An operator of unattended coffee kiosks needs a small six-axis collaborative arm with a holder for paper cups. It stands on the counter and carries cups between dispenser, coffee machine and hatch, with customers close by. It works long days among steam and syrup and is wiped down daily, so nothing outside may catch cups or dirt. The operator owns the machines and pays for repairs: a technician should exchange worn units with hand tools, and be able to move the arm without power.

The maker is a mid-sized automation firm. It has general machining, fabrication and assembly shops, and the usual subcontractors for forgings, castings, extrusions, plastics, springs, coatings, electronics and drive components.

| Need | Target or limit |
|---|---|
| Volume | 1,000 a year |
| Maker's cost | under €4,000, without control cabinet |
| Payload | 3 kg at the tool face |
| Cup | 90 mm rim, 60 mm foot, 140 mm tall, up to 0.6 kg full |
| Placing | cup's centre 550 mm from the base's axis, on a surface 100 mm above the counter |
| Speed | 180°/s on every axis |
| Repeatability | ±0.1 mm |
| Power failure at rest | loaded tool sinks less than 25 mm |
| Mass | at most 14 kg with cup holder |
| Foot, with its socket | within a 170 mm circle |
| Supply | 48 V DC, typically 150 W |
| Protection | IP54 |
| People nearby | ISO 10218-1, collaborative use |
| Counter | four M6 on a 110 mm circle, two with 9 h7 centring sleeves |
| Tool face | ISO 9409-1-50-4-M6 |

**Design reasoning**

**From the cup back to the shoulder**

The cup hangs 102 mm ahead of the tool face and the face lies 105 mm from J5, so J5 must stand 550 − 207 = 343 mm from the base's axis. While a cup is carried, J5 is about 192 mm above the shoulder. With the wrist 115 mm to one side, the two links must span √(343² − 115² + 192²) = 376 mm. I take 246 + 196 = 442 mm. The spare keeps the elbow bent and leaves room to lift.

The worst load is the arm stretched level with 30 N at the tool face. From J4 the face can lie √(117.5² + 105²) = 158 mm away. The arm's own share is an estimate.

| Joint | Payload | With arm, about | Gear rated / peak | Motor × 101, before losses |
|---|---|---|---|---|
| J2 | 30 N × 0.60 m = 18 N m | 45 N m | 52 / 107 N m | 71 N m |
| J3 | 30 N × 0.354 m = 10.6 N m | 22 N m | 31 / 70 N m | 45 N m |
| J4 | 30 N × 0.158 m = 4.7 N m | 7 N m | 8 / 28 N m | 20 N m |

J5 sees 30 N × 0.105 m = 3.2 N m from the payload, and J6 almost nothing. They share J4's drive. J1 carries no weight moment on a level counter, but it swings everything. About 2.2 kg m² brought to 180°/s in 0.1 s needs some 70 N m, so it shares J2's drive.

**Choices that shape the arm**

| Choice | Rejected | Why it loses |
|---|---|---|
| Strain wave gears | planetary gears | 3 arcmin of backlash at 600 mm is 0.5 mm; the limit is 0.1 |
| Three joint sizes | the large size everywhere | gear and motor weigh 1,125 g against 484; three such wrists add 9 N m at J2, and 45 + 9 exceeds 52 |
| Pin brake with slip clutch | spring-applied disc brake | typically 10 W each to stay open, 60 of our 150 W; the pin holds on 1 W |
| Cables through hollow shafts | hose outside | it catches cups and dirt |
| Passive cup fork | powered gripper | it adds a drive and wiring, and squeezes paper |
| Cored castings | milling from solid | a large housing needs a block of 94 × 111 × 109 mm, 3.1 kg; the cost aim rules that out |

Each housing is a T: the joint's axis runs along the barrel and a neighbouring link joins at the side port. The upper arm lies 120 mm beside J1. The forearm bends through a right angle and brings the wrist back to 115 mm. At the upper arm's waist, 75 mm across with a 4 mm wall, 45 N m gives 45,000 / 15,000 mm³ = 3 MPa, so casting sets the wall.

**One stack for every joint**

From the mouth inward come flange, gear, motor, bearing plate, brake, encoders, drive board and cap. The stock gear units include a crossed roller bearing and a lip seal. J1's takes 187 N m of tilt against about 50. Each unit is screwed to the housing's inner wall. The mouth round it is only 1.5 mm thick (1.2 mm at the wrists) and carries nothing.

Sixteen M3 screws at 3 kN hold a large flange by friction: 16 × 3,000 N × 0.15 × 0.031 m = 223 N m, twice the gear's peak. At 101:1, 180°/s means 3,030 rpm; the motors are rated for 3,100.

Each joint reads two magnetic rings, one on the motor shaft and one on the output's cable tube. Each has its own adjustment to a 0.4 mm air gap.

**Holding a cup when the power fails**

A spring drops a 4 mm pin between the four teeth of a star on the motor shaft. A rigid catch at 3,030 rpm would hammer the gear, so the star is gripped between friction washers and slips. In the large joints, 85 N × 0.34 × 2 faces × 13.75 mm × 101 gives 80 N m, above the 45 to be held and below the gear's 107. The others are set to 50 and 19 N m. The coil takes 48² / 115 = 20 W to pull in, then 1 W. With the cap off, a knob lifts the pin by hand.

The cabinet's stop line alone feeds the brake coils and enables the motor drivers, so a hung controller cannot keep a brake open.

**A fork that lets go by itself**

The fork's ring is 78 mm inside. The cup's taper rests in it 84 mm above the foot. Once the cup stands, the fork sinks about 50 mm, to where the cup is narrower than the 68 mm mouth, and draws back. The stem, 18 × 3 mm, sees 6 N × 102 mm / 27 mm³ = 23 MPa.

**Cables and seals**

Two twisted cords, supply and signals, run from board to board through 8 mm tube bores. Up to the elbow the supply is AWG16 for 14 A. Beyond a 6 A fuse it is AWG20. Gaskets lie under the caps and on the base cover, an O-ring in every coupling, and an oiled felt strip ahead of each gear seal.

Left open, the base's bolt wells and the caps' screw wells would catch dirt, so a silicone plug closes each one, 4 + 18 = 22 to an arm. One plug, 5.4 mm across and 2.3 mm long, fits all caps. The elbow's cap is 2 mm taller for it: otherwise its screw heads would end only 0.5 mm below the top, and now they leave 2.5 mm. The base's plugs follow its flare, and their lowest 10 mm sit behind the wells' lips.

**How the pieces are made**

| Pieces | Material | Process, and what it asks |
|---|---|---|
| Housings, upper arm, forearm | A356 | gravity die casting on sand cores; fits machined |
| Base | A356 | gravity die casting that draws along its axis; drafted ribs |
| Caps | PC-ABS V0 | injection moulding; 2 mm walls, draft |
| Bands, cap gaskets | silicone | moulded |
| Flanges, bearing plates, seal carriers, nuts, encoder hubs, tool body, fork pilot | 6061-T6 | turned; related fits in one chucking |
| Brake brackets | 6061-T6 | milled |
| Motor shafts | C45 | turned, journals ground |
| Seal sleeves | 100Cr6 | turned, hardened, ground |
| Brake hubs | 7075-T6 | turned, hard anodised |
| Brake stars | spring steel | laser cut; flat |
| Friction washers | phosphor bronze | stamped |
| Cable tubes | stainless 304 | turned from tube |
| Cup fork | stainless 304 | laser cut, two bends |
| Base cover | 5052-H32 | laser cut |

Gear units, motors, bearings, solenoids, magnet rings, seals, plugs and connectors are bought; the base's plugs are moulded to order.

**Building and repairing it**

The stator drops into a housing heated to 140 °C. Front bearing and seal follow from the mouth, then rotor, rear bearing and plate from the rear. All presses onto the shaft are done before the gear goes in. Clutch, brake, encoders and boards stack up behind.

Finished joints join outward from the base: spigot into collar, a dowel for the angle, radial screws all round. A silicone band covers the screws. The caps' plugs go in over their screws, aslant to let the air out; the base's follow once the arm is bolted down. For repair, draw the plugs with a pick, open the caps (for J1, also unbolt the arm and open the base cover from below), free and unplug the bus, slide aside the bands at both ends of the joint, undo the screws and lift it out. The three wrist joints share their drives, so few spares cover them.

**Check against the brief**

| Target | Verdict |
|---|---|
| 3 kg payload | to be tested; J4 is tightest, about 7 of 8 N m |
| Cup at 550 mm | met, about 620 mm |
| Cup size and weight | met: 78 mm ring, 68 mm mouth, 23 MPa in the stem, where 304 yields at about 205 |
| 180°/s | met on motor rating, 3,030 of 3,100 rpm; with full load stretched out, J2 must take longer than 0.1 s to get there, since 0.1 s would need 45 + 70 = 115 N m, above the gear's 107 |
| ±0.1 mm | to be tested |
| Sinks under 25 mm | to be tested; one tooth pitch is 90° / 101 = 0.89°, which over levers of 600, 354 and 158 mm adds up to 17 mm, plus the pin's fall |
| 14 kg | to be weighed; about 12 kg expected |
| 170 mm circle | met: foot 129 mm, 152 mm over the socket |
| 48 V | met: motors and brake coils are specified for it |
| Typically 150 W | to be tested |
| IP54 | to be tested |
| ISO 10218-1 | missed until the fold limit described below works, and with it a safety-rated limit on speed and contact force, still to be worked out: stretched, J2 alone moves the tool at 0.6 m × 3.14 rad/s = 1.9 m/s; then to be tested |
| Counter and tool faces | met: four M6 on 110 mm, two with 9 mm centring bores; four M6 on 50 mm, 31.5 mm recess, 6 mm dowel hole |
| Nothing to catch cups or dirt | missed at the plugs, see below; at the open 2 mm hole for the zero pin in each joint's mouth, which needs a plug too; and at the fork's screw sockets and the cut-out round its stem, open to the tool face's recess, which need caps and a filler. Whether the 0.5 mm seams at the turning joints wipe clean is to be tested |
| Long days | not shown; gear and bearing life must be worked out from the kiosk's cycle |
| Exchange with hand tools | met: a joint parts at screws and plugs |
| Moving without power | knob drawn; the force to turn a freed joint is to be measured |
| 1,000 a year | not shown: the processes suit it, but the hours for 6,000 joints a year must be set against the shops' capacity |
| €4,000 | not costed; castings, stock gears, shared pieces and the passive fork serve it, but quotes and shop hours must be added up before release |

Trade-offs, open wherever a change or test is named:

- A payload whose centre lies well ahead of the tool face uses up J4's margin.
- Round the caps' plugs a groove up to 0.5 mm deep remains, and above each of the base's a notch 1 mm deep, by which it is lifted; the daily cloth must reach them. Where the rounded crown of the larger caps falls away, a plug's edge stands up to 0.4 mm proud, and the cloth can catch it. Whether the plugs stay in under that wiping is to be tested. The brief rules out such dirt traps, so the plugs must be moulded flush with the surfaces round them, or the operator must agree to them.
- Moving a joint without power means drawing three plugs and taking its cap off first. Someone pinned cannot wait for that, so the arm must yield to a push: stretched and loaded, J4's clutch slips first, upward at (19 + 7) / 0.158 = 165 N at the tool face. Pushed closer to a joint, as with a hand in the fold, it takes more; if the first arm proves too stiff, the clutches must be set lower, at the cost of holding margin.
- There are no hard stops. Folded past about 150° at the elbow, the wrist can meet the upper arm or shoulder, and with J4 or J5 turned back, wrist or fork gets there much sooner; the controller must prevent it. A hand could be crushed there, so the cabinet needs a safety-rated limit on J3, J4 and J5 together that opens the stop line while a hand still fits. Its angles, stopping travel included, have to be worked out; they cost some reach close to the base, but must still let the fork draw off a cup at 550 mm. Both encoders of a joint report through one controller, and whether that can carry the safety rating must be checked.
- The bus cords in J1, J5 and J6 twist by up to 270° either way; how long they last is to be tested.
- Solenoid pull and clutch friction are estimates, to be measured on the first joints.
- In J1 and J2 one supply plug does not pass the tube and is soldered on after threading.
- The encoders read one turn, so drive and cabinet must remember which.
- The gear units' inner sizes need checking against the supplier's drawing.

The model that follows still lacks the fold limit and the limit on speed and contact force. I release no arm until both work and the push has been measured.

design.py (build123d, millimetres) builds the pieces and their assembly, and ends with product, the parts list, where each made piece names the folder of its shop programs. Its other words: bodies: what moves as one, the first standing still; joins: how the copies of a body hold; joints: a tree, each at 0 in the pose drawn; couples: gears, screws, belts and cables; order: each copy with the way it comes from, and how far; show: about six seconds of the product at work; stands: false if it is held, hung or bolted down; mounted: what a wall, door or bench holds; yearly: how many are made in a year; spec: the ratings, loads, sizes and flows of such a product; drives: what moves each axis; tools: tool points with their payload; unit: two parts of one bought reducer or screw; harnesses: wires and cables with their ends, holds and runs, cut to length; tolerances: datums, sizes and fits that matter, by piece. Part 1 of 3:

FILE: design.py
"""Six-axis collaborative arm, 3 kg payload, with a cup fork for a coffee kiosk."""
import math
from types import SimpleNamespace

from build123d import *


# ---------------------------------------------------------------- axes and pose
SHOULDER_HEIGHT = 151
UPPER_ARM = 246
FOREARM = 196
WRIST_OFFSET = 115  # J5 beside J1
TOOL_LENGTH = 105  # J5 to the tool face
SHOULDER_ANGLE = 53.5  # upper arm above the horizontal
ELBOW_ANGLE = -115  # from the stretched arm
WRIST_1_ANGLE = -SHOULDER_ANGLE - ELBOW_ANGLE  # J5 hangs plumb
WRIST_2_ANGLE = -45
BASE_TURN = -15  # the foot on the counter
RATIO = 101  # 200 teeth on the housing's flexspline, 202 in the flange's ring

# ---------------------------------------------------------------- the three joint sizes
# A joint's frame: z = 0 at the housing's mouth, +z toward the cap, +x along the side port.
# skin: radius at the mouth, at the port's axis and at the cap's top. seam: height of the
# cap's seam opposite the port, at the sides and at the port.
LARGE = SimpleNamespace(
    name="Large", skin=(46.5, 47, 43.5), top=124, seam=(96, 102, 109), crown=6, dish_r=33,
    port_z=56, neck_r=45.5, neck_end=51.5, band=12, cap_screw_r=37.5, cap_screw_start=0,
    # inside
    socket_r=40, coupling_m=4, coupling_count=10, room_r=42, plate_screw_r=38, cap_seat=117, zero_angle=0,
    gear=20, gear_r=45, gear_length=29, race_w=17.5, ring_r=35, flex_r=25.4, roller=3, tilt_nm=187,
    ring_screw_r=31, ring_screws=16, ring_oring=54, gear_screw_r=42, gear_screws=12, gear_screw_l=30, brim_oring=73,
    bearing_z=30.5, stator_r=34, rotor_r=22, stack=15, rotor_seat_r=14, lead_r=27.5, motor_nm=0.7, amps=4.5, rated=52, peak=107,
    clutch_t=0.4, clutch_n=85)
ELBOW = SimpleNamespace(
    name="Elbow", skin=(41.5, 41.5, 39.5), top=124, seam=(92, 98, 105), crown=5.5, dish_r=29.5,
    port_z=56, neck_r=40.5, neck_end=45, band=10, cap_screw_r=34, cap_screw_start=0,
    # inside
    socket_r=35, coupling_m=4, coupling_count=10, room_r=38, plate_screw_r=34, cap_seat=117, zero_angle=180,
    gear=17, gear_r=40, gear_length=26.5, race_w=16, ring_r=30, flex_r=21.6, roller=2.5, tilt_nm=124,
    ring_screw_r=27, ring_screws=16, ring_oring=46, gear_screw_r=37, gear_screws=12, gear_screw_l=25, brim_oring=64,
    bearing_z=30.5, stator_r=30, rotor_r=19, stack=15, rotor_seat_r=14, lead_r=27.5, motor_nm=0.45, amps=3.5, rated=31, peak=70,
    clutch_t=0.35, clutch_n=55)
WRIST = SimpleNamespace(
    name="Wrist", skin=(36.2, 36.5, 33), top=122, seam=(76, 84, 104), crown=4, dish_r=22,
    port_z=66, neck_r=35, neck_end=43, band=8, cap_screw_r=27.5, cap_screw_start=60,
    # inside
    socket_r=29.5, coupling_m=3, coupling_count=8, room_r=32, plate_screw_r=28.5, cap_seat=113.8, zero_angle=0,
    gear=14, gear_r=35, gear_length=23.5, race_w=13.5, ring_r=25, flex_r=17.8, roller=2, tilt_nm=74,
    ring_screw_r=22, ring_screws=8, ring_oring=37, gear_screw_r=32, gear_screws=8, gear_screw_l=25, brim_oring=53,
    bearing_z=32, stator_r=25, rotor_r=15, stack=9, rotor_seat_r=11, lead_r=22.5, motor_nm=0.2, amps=1.8, rated=8, peak=28,
    clutch_t=0.25, clutch_n=21)
SEAM_GAP = 0.5  # between a housing's mouth and the collar that turns against it
BAND_SEAT, BAND_PROUD, BAND_ROUND, BAND_SEAM = 1, 0.5, 0.6, 0.3
BAND_STRETCH = 0.7  # a band's bore is moulded this much under its collar's radius
NECK_BLEND = 3
SPIGOT_PLAY = 0.05
SPIGOT_CORD, REBATE_W, REBATE_DEPTH, LEDGE = 1.5, 2, 0.7, 2.5  # an O-ring on each spigot's tip, squeezed 20 % on the collar's ledge
for s in (LARGE, ELBOW, WRIST):
    s.port_face = s.neck_end + s.band
    s.collar_r = s.neck_r - BAND_SEAT  # its bore is socket_r
    s.spigot_r, s.spigot = s.socket_r - SPIGOT_PLAY, s.band - 0.5  # a spigot, and how far it enters
    s.rebate_r = s.socket_r - REBATE_W
    s.hollow_r = s.ring_screw_r + 3.2  # inside the flange's spigot
    s.rim_r = s.gear_r - 0.3  # the flange's rim turns in the mouth
    s.dowel_angle = 180 / s.coupling_count

# ---------------------------------------------------------------- fits
LEAD_IN = 0.5
EDGE = 0.3
SLIP = 0.02  # off a pilot's radius
PRESS = 0.025  # onto the radius of the brake hub's seat; over two thirds of it are left at 80 C
SHRINK = 0.045  # off a stator seat's radius; half of it is left at 90 C
BEARING_PRESS = 0.002  # onto a ground journal's radius, k5: steel in steel, it takes 3 um of a C3 clearance of 13 to 28, cold or warm
TUBE_PLAY = 0.005  # off the cable tube's radius: it slides in its bearing
RUBBER_PRESS = 0.1  # onto a seal's or grommet's radius
BOND = 0.03  # glue line
CLEARANCE = {2: 2.4, 2.5: 2.9, 3: 3.4, 4: 4.5, 6: 6.6}
PITCH = {2: 0.4, 2.5: 0.45, 3: 0.5, 4: 0.7, 6: 1}
REAM_PAST = 0.6  # a drill goes this much deeper than its reamer
SUNK = 0.3  # countersunk heads under a collar's surface
DOWEL_D, DOWEL_L, DOWEL_Z, DOWEL_PROUD, NOTCH_W = 3, 6, 3.5, 3, 3.1

# ---------------------------------------------------------------- stations along every joint
# The gears are stock hat-type units of size 20, 17 and 14: 90, 80 and 70 across, on bolt circles of 84, 74 and 64,
# each with its crossed roller bearing and its lip seal. They are screwed to the wall, not to the thin mouth round them.
# Their screws are grade 10.9 at 3 kN: at a friction of 0.15 the flanges hold 223, 194 and 79 N m.
RING_Z, RACE_Z, BRIM_T, RACE_TAP_DEPTH = 4.5, 12.5, 3, 6
OUTPUT_SEAL_Z, OUTPUT_SEAL_W, OUTPUT_SEAL_H = 13, 5, 4.5
RIM_TOP, FELT_Z, FELT, FELT_SQUEEZE = 7.5, 4.5, 2, 0.5  # a felt strip in the flange's rim keeps dust and splashes off the gear
CAM_Z, CAM_WEB_T, CAM_PILOT_R, CAM_SCREW_R, CAM_SCREWS = 5.5, 3.5, 7, 9.5, 4
FRONT_BEARING, REAR_BEARING, TUBE_BEARING = (25, 37, 7), (20, 27, 4), (10, 15, 4)
# The front bearing takes the cam's thrust, up to 110 N either way. The seal carrier clamps its outer ring against
# a lip of the wall with 1.2 kN; the cam's screws clamp seal sleeve and inner ring against the shaft's shoulder with 4 kN.
LIP_R, LIP_T, BEARING_PROUD, NIP = 16.5, 1.5, 1.5, 0.3  # nip: what stays open behind carrier and cam, so that both bear on the rings
SHAFT_SEAL, SEAL_FLOOR, SLEEVE_L = (28, 35, 4), 0.8, 18
CARRIER_R, CARRIER_T, CARRIER_NOSE_R, CARRIER_NOSE, CARRIER_SEAT_R = 24.2, 2.5, 18.7, 5, 24.5
CARRIER_SCREW_R, CARRIER_SCREWS, CARRIER_TAP_DEPTH = 21.3, 4, 4
WINDING, KEY_REACH = 3, 1  # a dowel stands this far into a keyway in the stator's back, and so clocks its leads
for s in (LARGE, ELBOW, WRIST):
    s.wall_z = RING_Z + s.gear_length
    s.brim_z = s.wall_z - BRIM_T
    s.outer_race_z = s.brim_z - s.race_w
    s.gear_tap_depth = s.outer_race_z + s.gear_screw_l + 1 - s.wall_z
    s.track_r = s.ring_r - 0.5  # the gear's own seal runs here, on the ground inner race
    s.seal_r = s.track_r + OUTPUT_SEAL_H
    s.cam_face = s.bearing_z - SLEEVE_L
    s.cam_web_z, s.shaft_face = s.cam_face - CAM_WEB_T, s.cam_face + NIP
    s.carrier_seat, s.lip_z = s.bearing_z + BEARING_PROUD, s.bearing_z + FRONT_BEARING[2]
    s.motor_room_z = s.lip_z + LIP_T
    s.stack_z = s.motor_room_z + 0.5 + WINDING
    s.stack_top = s.stack_z + s.stack
PLATE_Z, PLATE_TOP, PLATE_BOSS_R, PLATE_RECESS_Z, REAR_BEARING_Z, PRELOAD_T = 61, 67, 16.5, 65, 59, 0.6
SHAFT_BORE_R, TAIL_BORE_R, TAIL_BORE_Z, SHAFT_END, BRAKE_SEAT_R = 6, 7, 26, 77.7, 9.75
TAIL_R, TAIL_PITCH, TAIL_Z, TAIL_RELIEF, RELIEF_DEPTH = 9, 0.5, 70.5, 1.5, 0.4  # M18 x 0.5
TUBE_R, TUBE_BORE_R, TUBE_START, TUBE_END, TUBE_COLLAR_R, TUBE_COLLAR = 5, 4, -3.5, 89.5, 7.4, 1.2
# A dowel in the flange clocks the tube, and a flat on the tube the output encoder. A 2 mm gauge pin through the mouth
# into the flange's rim finds the joint's zero again after any service; the hub's screw then faces the port.
TUBE_DOWEL_D, TUBE_DOWEL_L, TUBE_DOWEL_R, TUBE_FLAT_R, TUBE_FLAT_L, ZERO_D, ZERO_Z, ZERO_DEPTH = 2, 4, 7, 4.7, 5, 2, 2.3, 4
TAP_DEPTH, CAM_TAP_DEPTH = 7, 5.5
PLATE_SCREW_START = 80
LEAD_ANGLE, LEAD_R, LEAD_HOLE, LEAD_RELIEF = 240, 28, 5.8, 7  # the motor's leads pass the plate outside the star's sweep
GUARD_D, GUARD_BORE, GUARD_L = 6, 4.2, 25  # a nylon tube, pressed through the plate, takes them past the star

# brake
# The clutch runs dry, between sealed bearings. Its nut is turned until the joint slips at 80, 50 or 19 N m on a torque gauge,
# The nut can go 0.4 either way; a friction of 0.3 to 0.45 asks for 0.12 down to 0.25 up.
CLUTCH_Z, CLUTCH_R, JOURNAL_R, JOURNAL_FLAT_R, JOURNAL_PLAY, FRICTION_T, STAR_T, CLUTCH_SPRING_H = 67.2, 15.5, 12, 11.1, 0.15, 0.5, 1.5, 1.2
STAR_TOP = CLUTCH_Z + FRICTION_T + STAR_T
CLUTCH_TOP = STAR_TOP + FRICTION_T
NUT_Z = CLUTCH_TOP + CLUTCH_SPRING_H
NUT_R, NUT_T, LOCK_M, LOCK_L, LOCK_TIP, TOMMY_D, TOMMY_DEPTH, TOMMY_ANGLES = 16, 3.2, 2, 6, 1, 1.6, 3, (90, 180, 270)
STAR_ROOT_R, STAR_TIP_R, STAR_TEETH, STAR_TOOTH_W = 18.5, 23.5, 4, 8  # 1.7 kN at a stop from full speed: 420 MPa in a tooth, 470 in the pin
BRAKE_ANGLE, BRAKE_R, SPRING_BITE = 120, 22.8, 0.22
BRIDGE_Z, STAR_WAY_R, TOWER_R, BUSH_D, BUSH_L = STAR_TOP + 1, 25.3, 5, 7, 8  # DIN 179 A 4 x 8
FOOT_R, FOOT_W, FOOT_TOP, FOOT_SCREW_ANGLE, FOOT_DOWEL_ANGLE = 28.2, 6, 75, 24, 13
FOOT_DOWEL_HOLE = 3.05  # reamed: the bracket slips over the plate's two dowels, whose distance scatters by 0.02 either way
SOLENOID_D, SOLENOID_L, NOSE_D, NOSE_L, NOSE_PITCH, COIL_OHMS = 11, 18, 8, 3, 0.75, 115
PIN_D, PIN_TIP_Z, PIN_STROKE = 4, STAR_TOP + 0.8, 2.5  # drawn lifted, as with power on: the plunger lies on its pole
PLUNGER_D, PLUNGER_PLAY, PIN_COLLAR_D, PIN_COLLAR_T, PIN_TAIL_D, KNOB_D, KNOB_H = 5, 0.1, 6.4, 1, 2, 6, 4
# The spring gives 0.46 N dropped and 0.8 N lifted; the coil pulls 1 N across the stroke at 20 W, and 3 N seated at 1 W.
PIN_SPRING = SimpleNamespace(outer=6.2, wire=0.35, coils=5, fitted=4, free=10)
PIN_SPRING_Z = BRIDGE_Z + BUSH_L + PIN_STROKE + PIN_COLLAR_T  # the collar drops onto the bush
NOSE_Z = PIN_SPRING_Z + PIN_SPRING.fitted
TOWER_TOP = NOSE_Z + NOSE_L
SOLENOID_TOP = TOWER_TOP + SOLENOID_L
POLE_Z, POLE_CONE, KNOB_Z = TOWER_TOP + 10, 2.5, SOLENOID_TOP + PIN_STROKE + 0.5

# encoders and boards
# iC-MU: 32 pairs of 1.28 mm poles on the master track, the nonius track 3.6 inside it, 0.4 of air.
# With the board in place each gap is set by itself on a feeler gauge through the port, and locked: the motor's hub turns
# on the shaft's thread, 0.4 either way; the output's slides on the tube's flat, 0.8 either way.
MASTER_R, TRACK_STEP, READER_H, READER_GAP = 32 * 1.28 / math.pi, 3.6, 0.9, 0.4
MAGNET_BORE_R, MAGNET_R, MAGNET_T = 8, 14.5, 1.5
OUTPUT_HUB_R, OUTPUT_HUB_Z, HUB_SCREW_L = 11, SHAFT_END + 0.8, 6
PILLAR_R, PILLAR_START, PILLAR_AF, PILLAR_STUD = 27.5, 60, 4.5, 5
ENCODER_PILLAR, BOARD_PILLAR = 14, 10
ENCODER_BOARD_T, BOARD_T, BOARD_HOLE = 1.2, 1.6, 2.7
ENCODER_BOARD_Z = PLATE_TOP + ENCODER_PILLAR
MOTOR_RING_Z = ENCODER_BOARD_Z - READER_H - READER_GAP - MAGNET_T  # one ring under the board, one over it
OUTPUT_RING_Z = ENCODER_BOARD_Z + ENCODER_BOARD_T + READER_H + READER_GAP
HUB_Z, HUB_TOP = MOTOR_RING_Z - NUT_T, MOTOR_RING_Z + 1
DRIVE_BOARD_Z = ENCODER_BOARD_Z + ENCODER_BOARD_T + BOARD_PILLAR
DRIVE_BOARD_TOP = DRIVE_BOARD_Z + BOARD_T
LARGE_BOARD_R, SMALL_BOARD_R, BOARD_FLAT = 33, 31, 20
ENCODER_BOARD_BORE, BOARD_BORE = 13, 9  # tube, grommet and bores pass the bus's slim plugs one behind the other
GRIP_R, GRIP_BORE, LARGE_GRIP_BORE, GRIP_Z = 5.5, 3, 4.2, 104  # the sleeve grommet holds the bus on the axis
TUBE_PLUGS, PORT_PLUGS = ((-13.5, 4.5), (-9, 11)), ((12, 10), (8.5, 17))  # supply, signals
TUBE_XT30, PORT_XT30 = (-16, 6), (15.5, 12)
MOTOR_PLUG, BRAKE_PLUG, ENCODER_PLUG, READER_PLUG, BUTTON_PLUG = (0, -26), (2, 23), (16.5, -8), (16.5, -13), (-22.5, 9)
SUPPLY, SIGNALS = ("+48V", "GND"), ("CANH", "CANL", "STOP")
XT30_POLES, WRIST_RAIL, WRIST_FUSE = SUPPLY[::-1], "WRIST48V", 6  # an XT30 has minus on pin 1
ENCODER_LINES = ("+5V", "GND", "SCK", "MISO", "MOSI", "CS_MOTOR", "CS_OUTPUT")
STATUS_LINES = ("GND", "BUTTON", "GREEN", "RED")

# caps
CAP_WALL, DISH = 2, 1.2
GASKET_T, GASKET_SQUEEZE = 1.6, 0.45  # fitted, and drawn into the cap's rim: 22 % of its free height
RIB_ANGLES, RIB_W, RIB_DEPTH, RIB_REACH, RIB_PLAY = (0, 74, 152, -152, -74), 1.5, 4.5, 2.5, 0.15
CAP_SCREW_BORE, CAP_SCREW_L, CAP_BOSS_R, CAP_FLOOR = 5, 6, 3.9, 2  # the drive boards' screws have the same length
CAP_PLUG_L, CAP_PLUG_EDGE = 2.3, 0.5  # the edge is broken because the cap's rounded crown falls away beside it; there the plug still stands up to 0.4 proud
ROOT_R = 0.6  # at the roots of ribs and bosses; more would sink the painted face
BUTTON_CAP_EXTRA, STATUS_R, STATUS_T, STATUS_THREAD, STATUS_L = 10, 23, 1.5, 16, 8
STATUS_SEAT_R = STATUS_R + 0.3

# base
BASE_R, BASE_FOOT, BASE_WALL = 64.5, 18, 5
BASE_TOP = SHOULDER_HEIGHT - LARGE.port_z - SEAM_GAP
BASE_BOLT_R, BASE_POCKET_D, BASE_SPOT_D, BASE_POCKET_Z, BASE_BOSS_R = 55, 12, 11, 10, 9.5
BASE_PLUG_Z, BASE_PLUG_TOP = 17, 70.5  # from above the bolt's head to where the plug is 1 thick
INLET_ANGLE, INLET_Z, INLET_FACE, INLET_THREAD, INLET_SPOT = 90, 20, 60, 16, 22
EARTH_ANGLE, EARTH_R, EARTH_Z, EARTH_DEPTH, LUG_T = 180, 48, 26, 9, 0.8
CLIP_ANGLE, CLIP_REACH, CLIP_BORE, CLIP_T, CLIP_W = 270, 8.5, 4.2, 1, 9.5
BASE_PAD_R, CENTRING_D, CENTRING_DEPTH = 7, 9, 2.5  # it stands on its rim and four pads; two take the counter's 9 h7 centring sleeves
COVER_R, COVER_T, COVER_PLAY, COVER_Z, COVER_CORNER = 61.5, 3, 0.3, 0.5, 3.2
COVER_GASKET_T, COVER_GASKET_BORE_R, COVER_SEAT = 1.5, 43, COVER_Z + COVER_T + 1  # the foam is squeezed by a third
COVER_SCREW_R, COVER_SCREW_START, COVER_RIB_R, COVER_TAP_DEPTH = 56, 12, 8, 7.5

# links
LINK_WALL = 4
UPPER_TUBE = UPPER_ARM - LARGE.port_face - ELBOW.port_face
WAIST_R, WAIST_Z = 37.5, 72
ARM_OFFSET = LARGE.port_face + SEAM_GAP + LARGE.port_z
WRIST_PITCH = WRIST.port_face + SEAM_GAP + WRIST.port_z  # 117.5
FOREARM_DROP = ARM_OFFSET - ELBOW.port_z + WRIST_PITCH - WRIST_OFFSET
FOREARM_END = FOREARM - WRIST.port_face
BEND_R = 50
BEND_ROWS = ((0, 40.5, 33), (18, 40, 35), (36, 39, 35), (54, 38, 34), (72, 36.5, 32.5), (90, 35, 31))  # angle, outside, inside
TUBE_ROWS = ((0.2, 33.5, 29.5), (0.4, 32.5, 28.5), (0.6, 32, 28), (0.8, 33, 27), (1, 35, 24.5))  # share of the straight

# tool end; its face is ISO 9409-1-50-4-M6
TOOL_FACE = WRIST.port_z - TOOL_LENGTH
REGISTER_R, REGISTER_H, RECESS_R, RECESS_DEPTH, TOOL_BOLT_R, TOOL_DOWEL, TOOL_DOWEL_DEPTH = 31.5, 6, 15.75, 6, 25, 6, 6
TOOL_FLOOR, TOOL_ROOM_R = TOOL_FACE + 12, 27.5
TOOL_BOLT_TAP, TOOL_BOLT_DRILL, FORK_SCREW_L = 8.5, 10.5, 10  # blind, so that nothing runs in
TOOL_BOARD_R, TOOL_PILLAR, TOOL_PILLAR_R, TOOL_PILLAR_ANGLE, TOOL_TAP_DEPTH = 27, 3, 21.5, 67, 6.2
TOOL_BOARD_Z = TOOL_FLOOR + TOOL_PILLAR
TOOL_PLUGS, TIE_POST = ((-8.5, -6), (0, 0)), 10
FITTING_Z, FITTING_FACE, TOOL_PLUG_R = -16.5, 34, 7
TOOL_LINES = ("+24V", "DI1", "DI2", "DO1", "DO2", "AIN_P", "AIN_N", "GND")
TEACH_ANGLES, TEACH_THREAD, TEACH_SPOT = (90, 270), 10, 13
IO_ANGLE, IO_THREAD, IO_SPOT, FITTING_L = 0, 8, 12, 9

# cup fork
FORK_T, FORK_BEND_R, FORK_STEM_W, FORK_SLIT, FORK_SLIT_END = 3, 3, 18, 3, 4
FORK_ROOT, FORK_SLOPE, FORK_DROP, FORK_REACH = 2, 42, 41, 102
FORK_INNER_R, FORK_OUTER_R, FORK_MOUTH, FORK_TIP_R = 39, 46, 68, 2.5
FORK_PILOT_T, FORK_PILOT_BORE_R, FORK_PIN_R, FORK_PIN_ANGLE, FORK_DOWEL_L = 4, 6, 11.5, 35, 8


# ================================================================ shared features
def polar(r, angle, z=0):
    return Vector(r * math.cos(math.radians(angle)), r * math.sin(math.radians(angle)), z)


def angles(count, start=0):
    return [start + 360 * k / count for k in range(count)]


def circle_of(r, count, z=0, start=0):
    return [polar(r, a, z) for a in angles(count, start)]


def radial(r, angle, z):
    """A place on a round wall, its z pointing outward."""
    return Plane(polar(r, angle, z), x_dir=(0, 0, 1), z_dir=polar(1, angle)).location


def chamfered(corners):
    """An outline from corners (r, z) or (r, z, chamfer)."""
    points = []
    for k, corner in enumerate(corners):
        if len(corner) == 2:
            points.append(corner)
            continue
        for other in (corners[k - 1], corners[(k + 1) % len(corners)]):
            share = corner[2] / math.dist(corner[:2], other[:2])
            points.append(tuple(corner[i] + (other[i] - corner[i]) * share for i in (0, 1)))
    return points


def section(corners):
    """The half section of a round piece, to be revolved about z."""
    with BuildSketch(Plane.XZ) as sketch:
        with BuildLine():
            Polyline(*chamfered(corners), close=True)
        make_face()
    return sketch.sketch


def ring_section(inner, outer, z0, z1, edge=0):
    broken = (edge,) if edge else ()
    return section([(inner, z0), (outer, z0, *broken), (outer, z1, *broken), (inner, z1)])


def drill(places, d, depth):
    """Holes that run from each place down its z."""
    with Locations(*places):
        Cylinder(d / 2, depth, align=(Align.CENTER, Align.CENTER, Align.MAX), mode=Mode.SUBTRACT)


def tap(places, m, depth):
    """Blind tapped holes, drilled three pitches deeper."""
    drill(places, m, depth)
    drill(places, m - PITCH[m], depth + 3 * PITCH[m])


def ream(places, d, depth):
    """Blind reamed holes, drilled a little deeper."""
    drill(places, d, depth)
    drill(places, d - 0.2, depth + REAM_PAST)


def from_below(points):
    return [Pos(p) * Rot(180, 0, 0) for p in points]


# A coupling's frame: z = 0 at the collar's end face; collar and spigot lie toward -z.
def coupling_screws(s, face, r=None):
    return [face * radial(r or s.collar_r - SUNK, a, -s.band / 2) for a in angles(s.coupling_count)]


def coupling_dowel(s, face, r=None):
    return face * radial(r or s.socket_r, s.dowel_angle, -DOWEL_Z)


def cut_collar(s, face):
    """Bore with lead-in, countersunk radial holes and the dowel's notch"""
    bore = section([(0, 0), (s.socket_r + LEAD_IN, 0), (s.socket_r, -LEAD_IN), (s.socket_r, -s.band), (0, -s.band)])
    revolve(face * bore, Axis(face), mode=Mode.SUBTRACT)
    head_r, mouths = 1.12 * s.coupling_m + SUNK + 0.1, coupling_screws(s, face, s.collar_r + 0.1)
    drill(mouths, CLEARANCE[s.coupling_m], 6)
    with Locations(*mouths):
        Cone(1, head_r, head_r - 1, align=(Align.CENTER, Align.CENTER, Align.MAX), mode=Mode.SUBTRACT)
    with Locations(face * radial((s.socket_r + s.collar_r) / 2, s.dowel_angle, 0)):
        Box(2 * DOWEL_Z + DOWEL_D + 1, NOTCH_W, 6, mode=Mode.SUBTRACT)


def spigot_corners(s, face_z=0):
    """From the tip over the O-ring's rebate to the root"""
    tip = face_z - s.spigot
    return [(s.rebate_r, tip), (s.rebate_r, tip + REBATE_DEPTH), (s.spigot_r, tip + REBATE_DEPTH, LEAD_IN), (s.spigot_r, face_z)]


def cut_spigot(s, face):
    """Tapped radial holes and the dowel's seat"""
    drill(coupling_screws(s, face, s.socket_r), s.coupling_m, 8)
    drill([coupling_dowel(s, face)], DOWEL_D, 8)


MOUTH = Pos(0, 0, -SEAM_GAP)


def port(s):
    return radial(s.port_face, 0, s.port_z)


def skin_r(s, z):
    """The barrelled outside of housing and cap."""
    stations = (0, s.port_z, s.top)
    return sum(r * math.prod((z - b) / (a - b) for b in stations if b != a) for a, r in zip(stations, s.skin))


def barrel_section(s, z0, z1, inset=0, crown=0, dish_r=0):
    """Half section of the barrel, with a rounded crown and a dished top if given."""
    side = [(skin_r(s, z) - inset, z) for z in (z0, (z0 + z1) / 2, z1)]
    top = [(dish_r + 2 * DISH, z1), (dish_r, z1 - DISH), (0, z1 - DISH)] if dish_r else [(0, z1)]
    with BuildSketch(Plane.XZ) as sketch:
        with BuildLine():
            ThreePointArc(*side)
            Polyline(side[-1], *top, (0, z0), side[0])
        make_face()
        if crown:
            fillet(sketch.vertices().sort_by_distance((*side[-1], 0))[0], crown)
    return sketch.sketch


def seam_circle(s):
    """Centre (x, z) and radius of the arc that the cap's seam follows, seen from the side."""
    arc = Edge.make_three_point_arc(*[(x * s.skin[1], z) for x, z in zip((-1, 0, 1), s.seam)])
    return arc.arc_center.X, arc.arc_center.Y, arc.radius


def seam_z(s, x):
    cx, cz, r = seam_circle(s)
    return cz - math.sqrt(r * r - (x - cx) ** 2)


def above_seam(s, lift=0, reach=60):
    """Side view of all that lies on the cap's side of the seam."""
    arc = [(x, seam_z(s, x) + lift) for x in (-reach, 0, reach)]
    with BuildSketch(Plane.XZ) as sketch:
        with BuildLine():
            ThreePointArc(*arc)
            Polyline(arc[-1], (reach, s.top + 50), (-reach, s.top + 50), arc[0])
        make_face()
    return sketch.sketch


# ================================================================ housings, caps and bands
def housing_skin(s, z0, neck_end):
    """The T of barrel and neck, blended."""
    with BuildPart() as skin:
        revolve(barrel_section(s, z0, s.top), Axis.Z)
        with BuildSketch(Plane.YZ):
            with Locations(Pos(0, s.port_z) * Rot(0, 0, 90)):
                Circle(s.neck_r)
        extrude(amount=neck_end)
        fillet(skin.edges().filter_by(GeomType.BSPLINE), NECK_BLEND)
    return skin.part


def jacket_r(s):
    """The flat of the motor's jacket toward the port; the stator's dowel is pressed in flush with it."""
    return s.stator_r - KEY_REACH + DOWEL_L


def stator_dowel(s):
    return radial(jacket_r(s), 0, s.stack_top - DOWEL_D)


def zero_hole(s):
    """Under the neck"""
    return radial(skin_r(s, ZERO_Z) + 0.1, 0, ZERO_Z)


def port_room(s, end):
    """The cored hollow of the neck: it wraps the motor's jacket and opens into the rear room"""
    r = s.socket_r - LEDGE
    with BuildPart() as room:
        with BuildSketch(Plane.YZ):
            with Locations((0, s.port_z)):
                Circle(r)
        extrude(amount=end)
        with BuildSketch():
            Circle(s.gear_r + 2)
            Rectangle(1.6 * s.socket_r, 2 * s.neck_r)
        extrude(amount=s.wall_z + s.gear_tap_depth + 4, mode=Mode.SUBTRACT)
        with BuildSketch():
            Circle(s.gear_r + 2)
            Rectangle(2 * jacket_r(s), 2 * s.neck_r, mode=Mode.INTERSECT)
            Rectangle(1.6 * s.socket_r, 2 * s.neck_r)
        extrude(amount=PLATE_Z, mode=Mode.SUBTRACT)
    return room.part


def lead_relief():
    """Cored into the wrists, whose stators end inside the leads' way through the plate"""
    with BuildPart() as relief:
        with BuildSketch(Plane.XY.offset(PLATE_Z - LEAD_RELIEF)):
            with PolarLocations(LEAD_R - 6, 1, LEAD_ANGLE):
                SlotCenterToCenter(10, LEAD_RELIEF)
        extrude(amount=LEAD_RELIEF + 3)
    return relief.part


def cored_rooms(s, end):
    return [port_room(s, end), *([lead_relief()] if s is WRIST else [])]


def housing_bores(s):
    """The bores from the mouth to the rear, as (radius, from z); the front bearing's is H7"""
    return [(s.gear_r, 0), (FRONT_BEARING[1] / 2 + SLIP / 2, s.carrier_seat), (LIP_R, s.lip_z),
            (s.stator_r - 1, s.motor_room_z), (s.stator_r - SHRINK, s.stack_z), (s.room_r, PLATE_Z)]


def carrier_screw_points(z):
    return circle_of(CARRIER_SCREW_R, CARRIER_SCREWS, z, 180 / CARRIER_SCREWS)


def gear_screw_points(s, z):
    return circle_of(s.gear_screw_r, s.gear_screws, z, 180 / s.gear_screws)


def ring_screw_points(s, z):
    return circle_of(s.ring_screw_r, s.ring_screws, z)


def plate_screw_points(s, z):
    return circle_of(s.plate_screw_r, 3, z, PLATE_SCREW_START)


def cap_screw_points(s, z):
    return circle_of(s.cap_screw_r, 3, z, s.cap_screw_start)


def pillar_points(z):
    return circle_of(PILLAR_R, 3, z, PILLAR_START)


def housing(s):
    """The seal carrier's seat stands out of the large housing's wall, and is sunk into the others'."""
    gear, bearing, lip, winding, stator, room = housing_bores(s)
    inside = [(0, 0), (gear[0] + EDGE, 0), (gear[0], EDGE), (gear[0], s.wall_z), (CARRIER_SEAT_R, s.wall_z),
              (CARRIER_SEAT_R, bearing[1]), (*bearing, LEAD_IN), (bearing[0], lip[1]), lip, (lip[0], winding[1]),
              winding, (winding[0], stator[1]), stator, (stator[0], room[1], LEAD_IN), room, (room[0], s.top), (0, s.top)]
    band_seat = ring_section(s.collar_r, s.neck_r + 1, -s.band, 0)
    skin, hollows = housing_skin(s, 0, s.port_face), cored_rooms(s, s.port_face)
    with BuildPart() as part:
        add(skin)
        extrude(above_seam(s), amount=60, both=True, mode=Mode.SUBTRACT)
        revolve(section(inside), Axis.Z, mode=Mode.SUBTRACT)
        add(hollows, mode=Mode.SUBTRACT)
        revolve(port(s) * band_seat, Axis(port(s)), mode=Mode.SUBTRACT)
        cut_collar(s, port(s))
        tap(from_below(gear_screw_points(s, s.wall_z)), 3, s.gear_tap_depth)
        tap(from_below(carrier_screw_points(s.carrier_seat)), 2, CARRIER_TAP_DEPTH)
        tap(plate_screw_points(s, PLATE_Z), 3, TAP_DEPTH)
        drill([stator_dowel(s)], DOWEL_D, DOWEL_L)
        drill([zero_hole(s)], ZERO_D, ZERO_DEPTH)
    return part.part


def cap_outside(s, extra=0):
    """The cap as a solid, with its screw wells and, on the long cap, the button's seat."""
    top, floor = s.top + extra, s.cap_seat + extra + CAP_FLOOR
    with BuildPart() as part:
        revolve(barrel_section(s, s.seam[0] - 5, top, 0, s.crown, STATUS_SEAT_R if extra else s.dish_r), Axis.Z)
        with Locations(*cap_screw_points(s, floor)):
            Cone(CAP_SCREW_BORE / 2, CAP_SCREW_BORE / 2 + 0.2, 10, align=(Align.CENTER, Align.CENTER, Align.MIN), mode=Mode.SUBTRACT)
    return part.part


def rib_feet(s):
    """Angle and lower end of each rib."""
    turned = [angle + PILLAR_START - s.cap_screw_start for angle in RIB_ANGLES]
    return [(angle, seam_z(s, polar(s.room_r, angle).X) - RIB_REACH) for angle in turned]


def rib_section(s, angle, z):
    with BuildSketch(Plane.XY.offset(z)) as sketch:
        with PolarLocations(s.room_r - RIB_DEPTH, 1, angle):
            Rectangle(2 * RIB_DEPTH, RIB_W, align=(Align.MIN, Align.CENTER))
    return sketch.sketch


def rib_ends(s):
    """They reach into the housing's bore, centre the cap and keep knocks off its pillars"""
    ends, r = [], s.room_r - RIB_PLAY
    for angle, z in rib_feet(s):
        with BuildPart() as end:
            extrude(rib_section(s, angle, z), amount=7, taper=-0.5)
            revolve(section([(0, z), (r - 0.04, z, LEAD_IN), (r + 0.04, z + 8), (0, z + 8)]), Axis.Z, mode=Mode.INTERSECT)
        ends.append(end.part)
    return ends


def root_edges(part, wall):
    """The edges along which the last boss or rib meets the wall."""
    return [edge for edge in part.edges(Select.NEW) if wall.distance_to(edge @ 0.5) < 0.01]


def cap_inside(s, extra=0):
    """The room under the cap, less its three bosses and five ribs, with the holes that lead out of it."""
    top, seat = s.top + extra - CAP_WALL, s.cap_seat + extra
    crown = min(s.crown - CAP_WALL, top - seat)  # it ends above the bosses' seats
    with BuildPart() as part:
        revolve(barrel_section(s, s.seam[0] - 8, top, CAP_WALL, crown, STATUS_SEAT_R if extra else s.dish_r), Axis.Z)
        dish_step = part.edges().filter_by(lambda edge: edge.is_closed).sort_by(SortBy.LENGTH)[:2]
        wall = fillet(dish_step, CAP_WALL / 2).shell()
        with BuildSketch(Plane.XY.offset(seat)):
            with PolarLocations(s.cap_screw_r + 5, 3, s.cap_screw_start):
                SlotCenterToCenter(10, 2 * CAP_BOSS_R)
        extrude(amount=10, taper=-1.5, mode=Mode.SUBTRACT)
        roots = root_edges(part, wall)
        for angle, z in rib_feet(s):
            extrude(rib_section(s, angle, z), amount=top + 1 - z, taper=-0.5, mode=Mode.SUBTRACT)
            roots += root_edges(part, wall)
        fillet(roots, ROOT_R)
        with Locations(*cap_screw_points(s, seat + CAP_FLOOR / 2)):
            Cylinder(CLEARANCE[2.5] / 2, CAP_FLOOR)
        if extra:
            with Locations((0, 0, top - DISH + CAP_WALL / 2)):
                Cylinder(STATUS_THREAD / 2 + 0.2, CAP_WALL)
    return part.part


def cap(s, extra=0):
    outside, inside, ends = cap_outside(s, extra), cap_inside(s, extra), rib_ends(s)
    with BuildPart() as part:
        add(outside)
        add(inside, mode=Mode.SUBTRACT)
        extrude(above_seam(s, GASKET_T), amount=60, both=True, mode=Mode.INTERSECT)
        add(ends)
    return part.part


def gasket_wall(s, inset):
    return barrel_section(s, s.seam[0] - 5, s.top, inset)


def gasket(s):
    with BuildPart() as part:
        revolve(gasket_wall(s, 0.1), Axis.Z)
        revolve(gasket_wall(s, CAP_WALL + 0.4), Axis.Z, mode=Mode.SUBTRACT)
        extrude(above_seam(s), amount=60, both=True, mode=Mode.INTERSECT)
        extrude(above_seam(s, GASKET_T + GASKET_SQUEEZE), amount=60, both=True, mode=Mode.SUBTRACT)
    return part.part


def band(s):
    """Stretched over a collar, it covers the coupling screws."""
    r = s.neck_r + BAND_PROUD
    with BuildPart() as part:
        with BuildSketch(Plane.XZ) as outline:
            with Locations((r, -s.band / 2)):
                Rectangle(r - s.collar_r + BAND_STRETCH, s.band, align=(Align.MAX, Align.CENTER))
                fillet(outline.vertices().group_by(Axis.X)[-1], BAND_ROUND)
                RegularPolygon(BAND_SEAM, 4, mode=Mode.SUBTRACT)
        revolve(axis=Axis.Z)
    return part.part


def make_large_housing():
    return housing(LARGE)


def make_elbow_housing():
    return housing(ELBOW)


def make_wrist_housing():
    return housing(WRIST)


def make_large_cap():
    return cap(LARGE)


def make_elbow_cap():
    return cap(ELBOW)


def make_wrist_cap():
    return cap(WRIST)


def make_button_cap():
    return cap(WRIST, BUTTON_CAP_EXTRA)


def make_large_gasket():
    return gasket(LARGE)


def make_elbow_gasket():
    return gasket(ELBOW)


def make_wrist_gasket():
    return gasket(WRIST)


def make_large_band():
    return band(LARGE)


def make_elbow_band():
    return band(ELBOW)


def make_wrist_band():
    return band(WRIST)


# ================================================================ base, links and tool end
BASE_FACE = Pos(0, 0, BASE_TOP) * Rot(0, 0, -90 - BASE_TURN)
BASE_SHOULDER = BASE_TOP - LARGE.band


def base_bolt_points(z):
    return circle_of(BASE_BOLT_R, 4, z, 45)


def cover_screw_points(z):
    return circle_of(COVER_SCREW_R, 4, z, COVER_SCREW_START)


def boss_points(r=EARTH_R):
    """For the earth screw and the cable clip."""
    return [polar(r, angle, EARTH_Z) for angle in (EARTH_ANGLE, CLIP_ANGLE)]


def base_room(past=0):
    """The hollow of the base, less the drafted ribs round bolts, inlet and screws"""
    foot_r, throat_r = BASE_R - BASE_WALL - 1, LARGE.socket_r - LEDGE
    upright = (Align.CENTER, Align.CENTER, Align.MIN)
    with BuildPart() as room:
        revolve(section([(0, -past), (foot_r + 0.6 + past / 30, -past), (foot_r, BASE_FOOT), (LARGE.neck_r - 2, BASE_SHOULDER - 10),
                         (throat_r, BASE_SHOULDER - 3), (throat_r - 0.5 - past / 30, BASE_TOP + past), (0, BASE_TOP + past)]), Axis.Z)
        with BuildSketch(Plane.XY.offset(-5)):
            with PolarLocations(BASE_BOLT_R + 5, 4, 45):
                SlotCenterToCenter(10, 2 * BASE_BOSS_R)
        extrude(amount=BASE_SHOULDER + 5, taper=-1.5, mode=Mode.SUBTRACT)
        with Locations(polar(BASE_R + 8, INLET_ANGLE, -5)):
            Cone(20, 22.5, BASE_SHOULDER, align=upright, mode=Mode.SUBTRACT)
        with Locations(*circle_of(COVER_SCREW_R + 4.5, 4, -5, COVER_SCREW_START)):
            Cone(COVER_RIB_R, COVER_RIB_R + 1.5, BASE_SHOULDER - 20, align=upright, mode=Mode.SUBTRACT)
        with Locations(*boss_points(EARTH_R + 4)):
            Cone(9, 10.5, BASE_SHOULDER - EARTH_Z, align=upright, mode=Mode.SUBTRACT)
    return room.part


def base_section(stock=0):
    """The flared outside; with stock, as it is cast."""
    collar = [(LARGE.neck_r - 0.4, BASE_TOP + stock)] if stock else [(LARGE.collar_r, BASE_SHOULDER), (LARGE.collar_r, BASE_TOP)]
    with BuildSketch(Plane.XZ) as outline:
        Polygon((0, -stock), (BASE_R, -stock), (BASE_R - 0.6, BASE_FOOT), (LARGE.neck_r, BASE_SHOULDER), *collar, (0, BASE_TOP + stock), align=None)
        fillet(outline.vertices().sort_by_distance((BASE_R, BASE_FOOT, 0))[0], 15)
    return outline.sketch


def base_pockets(count=4, press=0):
    """The cored, drafted wells in which the bolts' heads lie; with press, as a plug fills them."""
    with BuildPart() as pockets:
        with Locations(*base_bolt_points(BASE_POCKET_Z + 1)[:count]):
            Cone(BASE_POCKET_D / 2 + press, BASE_POCKET_D / 2 + 1.2 + press, 65, align=(Align.CENTER, Align.CENTER, Align.MIN))
        for angle in angles(4, 45)[:count]:  # the openings reach lower, so that their lips do not run out to nothing
            with BuildSketch(Plane(radial(BASE_BOLT_R, angle, BASE_FOOT + 24))):
                Ellipse(24 + press, BASE_POCKET_D / 2 + 0.3 + press)
            extrude(amount=12)
    return pockets.part


def cover_outline(play=0):
    """The recess in the foot, scalloped round the bolts' pads"""
    with BuildSketch() as outline:
        Circle(COVER_R - play)
        with PolarLocations(BASE_BOLT_R + 5, 4):
            SlotCenterToCenter(10, 2 * (BASE_PAD_R + play), mode=Mode.SUBTRACT)
        fillet([v for v in outline.vertices() if math.hypot(v.X, v.Y) > COVER_R - 1], COVER_CORNER)
    return outline.sketch.rotate(Axis.Z, 45)


def make_base():
    room, pockets = base_room(), base_pockets()
    with BuildPart() as part:
        revolve(base_section(), Axis.Z)
        add(room, mode=Mode.SUBTRACT)
        cut_collar(LARGE, BASE_FACE)
        add(pockets, mode=Mode.SUBTRACT)
        drill(base_bolt_points(BASE_POCKET_Z + 2), BASE_SPOT_D, 2)
        drill(base_bolt_points(BASE_POCKET_Z), CLEARANCE[6], BASE_POCKET_Z)  # four M6 on a 110 circle
        drill([radial(BASE_R + 1, INLET_ANGLE, INLET_Z)], INLET_SPOT, BASE_R + 1 - INLET_FACE)
        drill([radial(INLET_FACE, INLET_ANGLE, INLET_Z)], INLET_THREAD, 12)
        tap(from_below(boss_points()), 4, EARTH_DEPTH)
        extrude(cover_outline(), amount=COVER_SEAT, mode=Mode.SUBTRACT)
        tap(from_below(cover_screw_points(COVER_SEAT)), 3, COVER_TAP_DEPTH)
        drill(from_below(base_bolt_points(0)[::2]), CENTRING_D, CENTRING_DEPTH)
    return part.part


def make_base_gasket():
    """Closed-cell foam, drawn free"""
    with BuildPart() as part:
        extrude(cover_outline(COVER_PLAY), amount=COVER_GASKET_T)
        drill([(0, 0, COVER_GASKET_T)], 2 * COVER_GASKET_BORE_R, COVER_GASKET_T)
        drill(cover_screw_points(COVER_GASKET_T), CLEARANCE[3], COVER_GASKET_T)
    return part.part


def make_base_cover():
    """Shuts the base against splashes, clear of the counter"""
    head_r = 1.12 * 3 + SUNK
    with BuildPart() as part:
        extrude(cover_outline(COVER_PLAY), amount=COVER_T)
        drill(cover_screw_points(COVER_T), CLEARANCE[3], COVER_T)
        with Locations(*cover_screw_points(0)):
            Cone(head_r, 1, head_r - 1, align=(Align.CENTER, Align.CENTER, Align.MIN), mode=Mode.SUBTRACT)
    return part.part


UPPER_FACES = ((LARGE, Pos(0, 0, 0)), (ELBOW, Pos(0, 0, UPPER_TUBE) * Rot(180, 0, 0)))
WAIST = ((LARGE.neck_r, 0), (WAIST_R, WAIST_Z), (ELBOW.neck_r, UPPER_TUBE))


def upper_arm_room(past=0):
    """Half section of the upper arm's cored hollow"""
    low, high = -LARGE.spigot - past, UPPER_TUBE + ELBOW.spigot + past
    wall = [(LARGE.neck_r - LINK_WALL - 2, 10), (WAIST_R - LINK_WALL, WAIST_Z), (ELBOW.neck_r - LINK_WALL - 1, UPPER_TUBE - 10)]
    with BuildSketch(Plane.XZ) as sketch:
        with BuildLine():
            ThreePointArc(*wall)
            Polyline(wall[-1], (ELBOW.socket_r - 6, UPPER_TUBE - 2), (ELBOW.socket_r - 6, high), (0, high), (0, low),
                     (LARGE.socket_r - 6, low), (LARGE.socket_r - 6, 2), wall[0])
        make_face()
    return sketch.sketch


def spigot_section(s):
    return section([(0, 0), (0, -s.spigot), *spigot_corners(s)])


def waist_section():
    with BuildSketch(Plane.XZ) as sketch:
        with BuildLine():
            ThreePointArc(*WAIST)
            Polyline(WAIST[-1], (0, UPPER_TUBE), (0, 0), WAIST[0])
        make_face()
    return sketch.sketch


def make_upper_arm():
    with BuildPart() as part:
        revolve(waist_section(), Axis.Z)
        for s, face in UPPER_FACES:
            revolve(face * spigot_section(s), Axis.Z)
        revolve(upper_arm_room(), Axis.Z, mode=Mode.SUBTRACT)
        for s, face in UPPER_FACES:
            cut_spigot(s, face)
    return part.part


FOREARM_FACE = Plane((FOREARM_END, 0, -FOREARM_DROP), x_dir=(0, 0, -1), z_dir=(-1, 0, 0)).location


def forearm_sections(inside=False, past=0):
    """Round sections from the elbow's collar through the bend to the wrist."""
    def disc(origin, angle, r):
        way = (math.sin(math.radians(angle)), 0, -math.cos(math.radians(angle)))
        return Face(Wire.make_circle(r, Plane(origin, x_dir=(-way[2], 0, way[0]), z_dir=way)))

    k = 2 if inside else 1
    start = past if inside else -SEAM_GAP - ELBOW.band
    rows = [disc((0, 0, start), 0, BEND_ROWS[0][k] - inside)]
    for row in BEND_ROWS:
        spoke = polar(BEND_R, row[0])
        rows.append(disc((BEND_R - spoke.X, 0, BEND_R - FOREARM_DROP - spoke.Y), row[0], row[k]))
    rows += [disc((BEND_R + row[0] * (FOREARM_END - BEND_R), 0, -FOREARM_DROP), 90, row[k]) for row in TUBE_ROWS]
    end, r = (WRIST.spigot + past, TUBE_ROWS[-1][k] - 0.5) if inside else (10, TUBE_ROWS[-1][k] + 1)
    return [*rows, disc((FOREARM_END + end, 0, -FOREARM_DROP), 90, r)]


def forearm_skin():
    with BuildPart() as skin:
        loft(forearm_sections())
        split(bisect_by=Plane(FOREARM_FACE))
    return skin.part


def make_forearm():
    skin = forearm_skin()
    with BuildPart() as part:
        add(skin)
        revolve(MOUTH * ring_section(0, ELBOW.collar_r, -ELBOW.band, 0), Axis.Z)
        revolve(FOREARM_FACE * spigot_section(WRIST), Axis(FOREARM_FACE))
        loft(forearm_sections(inside=True, past=5), mode=Mode.SUBTRACT)
        cut_collar(ELBOW, MOUTH)
        cut_spigot(WRIST, FOREARM_FACE)
    return part.part


def tool_body_outline():
    s, shoulder = WRIST, -SEAM_GAP - WRIST.band
    return [(0, TOOL_FACE + RECESS_DEPTH), (RECESS_R, TOOL_FACE + RECESS_DEPTH), (RECESS_R, TOOL_FACE, LEAD_IN),
            (REGISTER_R, TOOL_FACE, LEAD_IN), (REGISTER_R, TOOL_FACE + REGISTER_H), (s.neck_r, TOOL_FACE + REGISTER_H, 1.5),
            (s.neck_r, shoulder), (s.collar_r, shoulder), (s.collar_r, -SEAM_GAP), (s.socket_r, -SEAM_GAP, LEAD_IN),
            (s.socket_r, shoulder), (TOOL_ROOM_R, shoulder), (TOOL_ROOM_R, TOOL_FLOOR), (0, TOOL_FLOOR)]


def tool_bolt_points(z):
    return circle_of(TOOL_BOLT_R, 4, z, 45)


def tool_pillar_points(z):
    return [polar(TOOL_PILLAR_R, a, z) for a in (TOOL_PILLAR_ANGLE, 180, -TOOL_PILLAR_ANGLE)]


FITTINGS = [(IO_ANGLE, IO_THREAD, IO_SPOT), *((a, TEACH_THREAD, TEACH_SPOT) for a in TEACH_ANGLES)]


def make_tool_body():
    with BuildPart() as part:
        revolve(section(tool_body_outline()), Axis.Z)
        cut_collar(WRIST, MOUTH)
        drill(from_below(tool_bolt_points(TOOL_FACE)), 6, TOOL_BOLT_TAP)
        drill(from_below(tool_bolt_points(TOOL_FACE)), 6 - PITCH[6], TOOL_BOLT_DRILL)
        ream(from_below([polar(TOOL_BOLT_R, 0, TOOL_FACE)]), TOOL_DOWEL, TOOL_DOWEL_DEPTH)
        tap(tool_pillar_points(TOOL_FLOOR), 2.5, TOOL_TAP_DEPTH)
        for angle, thread, spot in FITTINGS:
            drill([radial(WRIST.neck_r + 1, angle, FITTING_Z)], spot, WRIST.neck_r + 1 - FITTING_FACE)
            drill([radial(FITTING_FACE, angle, FITTING_Z)], thread, FITTING_L)
    return part.part

def fork_line():
    """The middle of the fork's sheet from the side, (x up, z back), from the flange's centre."""
    knee = -FORK_T / 2 - (FORK_DROP - FORK_ROOT) / math.tan(math.radians(FORK_SLOPE))
    return [(REGISTER_R / 2, -FORK_T / 2), (-FORK_ROOT, -FORK_T / 2), (-FORK_DROP, knee), (-FORK_DROP, -FORK_REACH)]


def fork_plate():
    with BuildSketch() as plate:
        Circle(REGISTER_R)
        with Locations((FORK_SLIT_END, 0)):  # the stem is cut free of the plate and bent out of it
            Rectangle(2 * REGISTER_R, FORK_STEM_W + 2 * FORK_SLIT, align=(Align.MAX, Align.CENTER), mode=Mode.SUBTRACT)
        with Locations(*tool_bolt_points(0)):
            Circle(CLEARANCE[6] / 2, mode=Mode.SUBTRACT)
    return plate.sketch


def fork_opening():
    """The cup hangs by its taper; lowered to the cup's foot, the fork draws off through its mouth."""
    with BuildSketch() as opening:
        Circle(FORK_INNER_R)
        Rectangle(FORK_OUTER_R + 1, FORK_MOUTH, align=(Align.MIN, Align.CENTER))
    return opening.sketch


def fork_ring():
    """Its two tips are rounded."""
    opening = fork_opening()
    with BuildSketch() as ring:
        Circle(FORK_OUTER_R)
        add(opening, mode=Mode.SUBTRACT)
        fillet(ring.vertices().group_by(Axis.X)[-1], FORK_TIP_R)
    return ring.sketch


def fork_pin_points(z):
    return [polar(FORK_PIN_R, side * FORK_PIN_ANGLE, z) for side in (-1, 1)]


def fork_pilot_outline():
    r = RECESS_R - SLIP / 2
    return [(FORK_PILOT_BORE_R, 0), (r, 0, EDGE), (r, FORK_PILOT_T, LEAD_IN), (FORK_PILOT_BORE_R, FORK_PILOT_T)]


def make_fork_pilot():
    """Pinned to the fork's back, it centres it in the 31.5 H7 recess of ISO 9409-1"""
    with BuildPart() as part:
        revolve(section(fork_pilot_outline()), Axis.Z)
        drill(fork_pin_points(FORK_PILOT_T), DOWEL_D, FORK_PILOT_T)
    return part.part


def make_cup_fork():
    with BuildPart() as part:
        extrude(fork_plate(), amount=-FORK_T)
        with BuildLine(Plane.XZ) as stem:
            FilletPolyline(*fork_line(), radius=FORK_BEND_R + FORK_T / 2)
        with BuildSketch(Plane(stem.line @ 0, x_dir=(0, 1, 0), z_dir=stem.line % 0)):
            Rectangle(FORK_STEM_W, FORK_T)
        sweep(path=stem.line)
        level = Plane((-FORK_DROP, 0, -FORK_REACH), x_dir=(0, 0, -1), z_dir=(1, 0, 0))
        extrude(level * fork_ring(), amount=FORK_T / 2, both=True)
        extrude(level * fork_opening(), amount=FORK_T, both=True, mode=Mode.SUBTRACT)
        drill(fork_pin_points(0), DOWEL_D, FORK_T)
        drill([(TOOL_BOLT_R, 0, 0)], TOOL_DOWEL, FORK_T)
    return part.part


# ================================================================ made pieces of the drives
def flange_outline(s):
    tip, face, bore_r, pilot_r = -SEAM_GAP - s.spigot, -SEAM_GAP, TUBE_R, s.ring_r
    return [(bore_r, face, EDGE), (s.hollow_r, face), (s.hollow_r, tip, LEAD_IN), *spigot_corners(s, face),
            (s.rim_r, face), (s.rim_r, RIM_TOP, EDGE), (pilot_r, RIM_TOP, EDGE), (pilot_r, RING_Z), (bore_r, RING_Z, EDGE)]


def felt_floor_r(s):
    return s.gear_r + FELT_SQUEEZE - FELT


def felt_section(s):
    return ring_section(felt_floor_r(s), felt_floor_r(s) + FELT, FELT_Z, FELT_Z + FELT)


def zero_seat(s):
    return radial(s.rim_r, s.zero_angle, ZERO_Z)


def tube_dowel_point(s, z=RING_Z):
    return polar(TUBE_DOWEL_R, s.zero_angle, z)


def flange(s):
    with BuildPart() as part:
        revolve(section(flange_outline(s)), Axis.Z)
        revolve(felt_section(s), Axis.Z, mode=Mode.SUBTRACT)
        drill(ring_screw_points(s, RING_Z), CLEARANCE[3], RING_Z + SEAM_GAP)
        ream([tube_dowel_point(s)], TUBE_DOWEL_D, TUBE_DOWEL_L - TUBE_COLLAR)
        ream([zero_seat(s)], ZERO_D, ZERO_DEPTH)
        cut_spigot(s, MOUTH)
    return part.part


def make_large_flange():
    return flange(LARGE)


def make_elbow_flange():
    return flange(ELBOW)


def make_wrist_flange():
    return flange(WRIST)


def cable_tube_outline():
    return [(TUBE_BORE_R, TUBE_START), (TUBE_R - BOND, TUBE_START, EDGE), (TUBE_R - BOND, RING_Z), (TUBE_COLLAR_R, RING_Z),
            (TUBE_COLLAR_R, RING_Z + TUBE_COLLAR), (TUBE_R - TUBE_PLAY, RING_Z + TUBE_COLLAR + 1),
            (TUBE_R - TUBE_PLAY, TUBE_END, EDGE), (TUBE_BORE_R, TUBE_END)]


TUBE_KEYWAY_R = TUBE_DOWEL_R - TUBE_DOWEL_D / 2 - 0.1


def make_cable_tube():
    with BuildPart() as part:
        revolve(section(cable_tube_outline()), Axis.Z)
        with Locations((TUBE_KEYWAY_R, 0, RING_Z)):
            Box(TUBE_R, TUBE_DOWEL_D, 2 * TUBE_COLLAR, align=(Align.MIN, Align.CENTER, Align.MIN), mode=Mode.SUBTRACT)
        with Locations((TUBE_FLAT_R, 0, TUBE_END)):
            Box(TUBE_R, 2 * TUBE_R, TUBE_FLAT_L, align=(Align.MIN, Align.CENTER, Align.MAX), mode=Mode.SUBTRACT)
    return part.part


# Seal carrier and seal sleeve: z = 0 at the front bearing's face.
CARRIER_BACK = BEARING_PROUD - NIP
CARRIER_FRONT = CARRIER_BACK - CARRIER_T
CARRIER_SINK_D = 4.5  # ISO 10642 M2


def carrier_outline():
    seat_r, pilot_r = SHAFT_SEAL[1] / 2, FRONT_BEARING[1] / 2 + SLIP
    return [(seat_r, -CARRIER_NOSE, EDGE), (CARRIER_NOSE_R, -CARRIER_NOSE, EDGE), (CARRIER_NOSE_R, CARRIER_FRONT), (CARRIER_R, CARRIER_FRONT),
            (CARRIER_R, CARRIER_BACK, EDGE), (pilot_r, CARRIER_BACK, EDGE), (pilot_r, 0), (LIP_R, 0), (LIP_R, -SEAL_FLOOR), (seat_r, -SEAL_FLOOR)]


def make_seal_carrier():
    """It centres on the front bearing's outer ring and clamps it; flange sealant fills the nip behind it."""
    with BuildPart() as part:
        revolve(section(carrier_outline()), Axis.Z)
        with Locations(*from_below(carrier_screw_points(CARRIER_FRONT))):
            CounterSinkHole(CLEARANCE[2] / 2, CARRIER_SINK_D / 2, CARRIER_T, 90)
    return part.part


def sleeve_outline(stock=0):
    """With stock, as it is turned before hardening."""
    bore_r, r = FRONT_BEARING[0] / 2 - stock, SHAFT_SEAL[0] / 2 + stock
    low, edge = -SLEEVE_L - stock, EDGE + 2 * stock
    return [(bore_r, low, edge), (r, low, edge), (r, stock, LEAD_IN + 2 * stock), (bore_r, stock, edge)]


def make_seal_sleeve():
    """The spacer between cam and front bearing, hardened and plunge-ground as the shaft seal's track."""
    with BuildPart() as part:
        revolve(section(sleeve_outline()), Axis.Z)
    return part.part


REAR_BEARING_TOP, TUBE_BEARING_Z = REAR_BEARING_Z + REAR_BEARING[2], SHAFT_END - TUBE_BEARING[2]


def shaft_journals(s):
    """Front and rear, as (radius, from z, to z)."""
    return [(FRONT_BEARING[0] / 2 + BEARING_PRESS, s.bearing_z, s.lip_z), (REAR_BEARING[0] / 2 + BEARING_PRESS, REAR_BEARING_Z, REAR_BEARING_TOP - EDGE)]
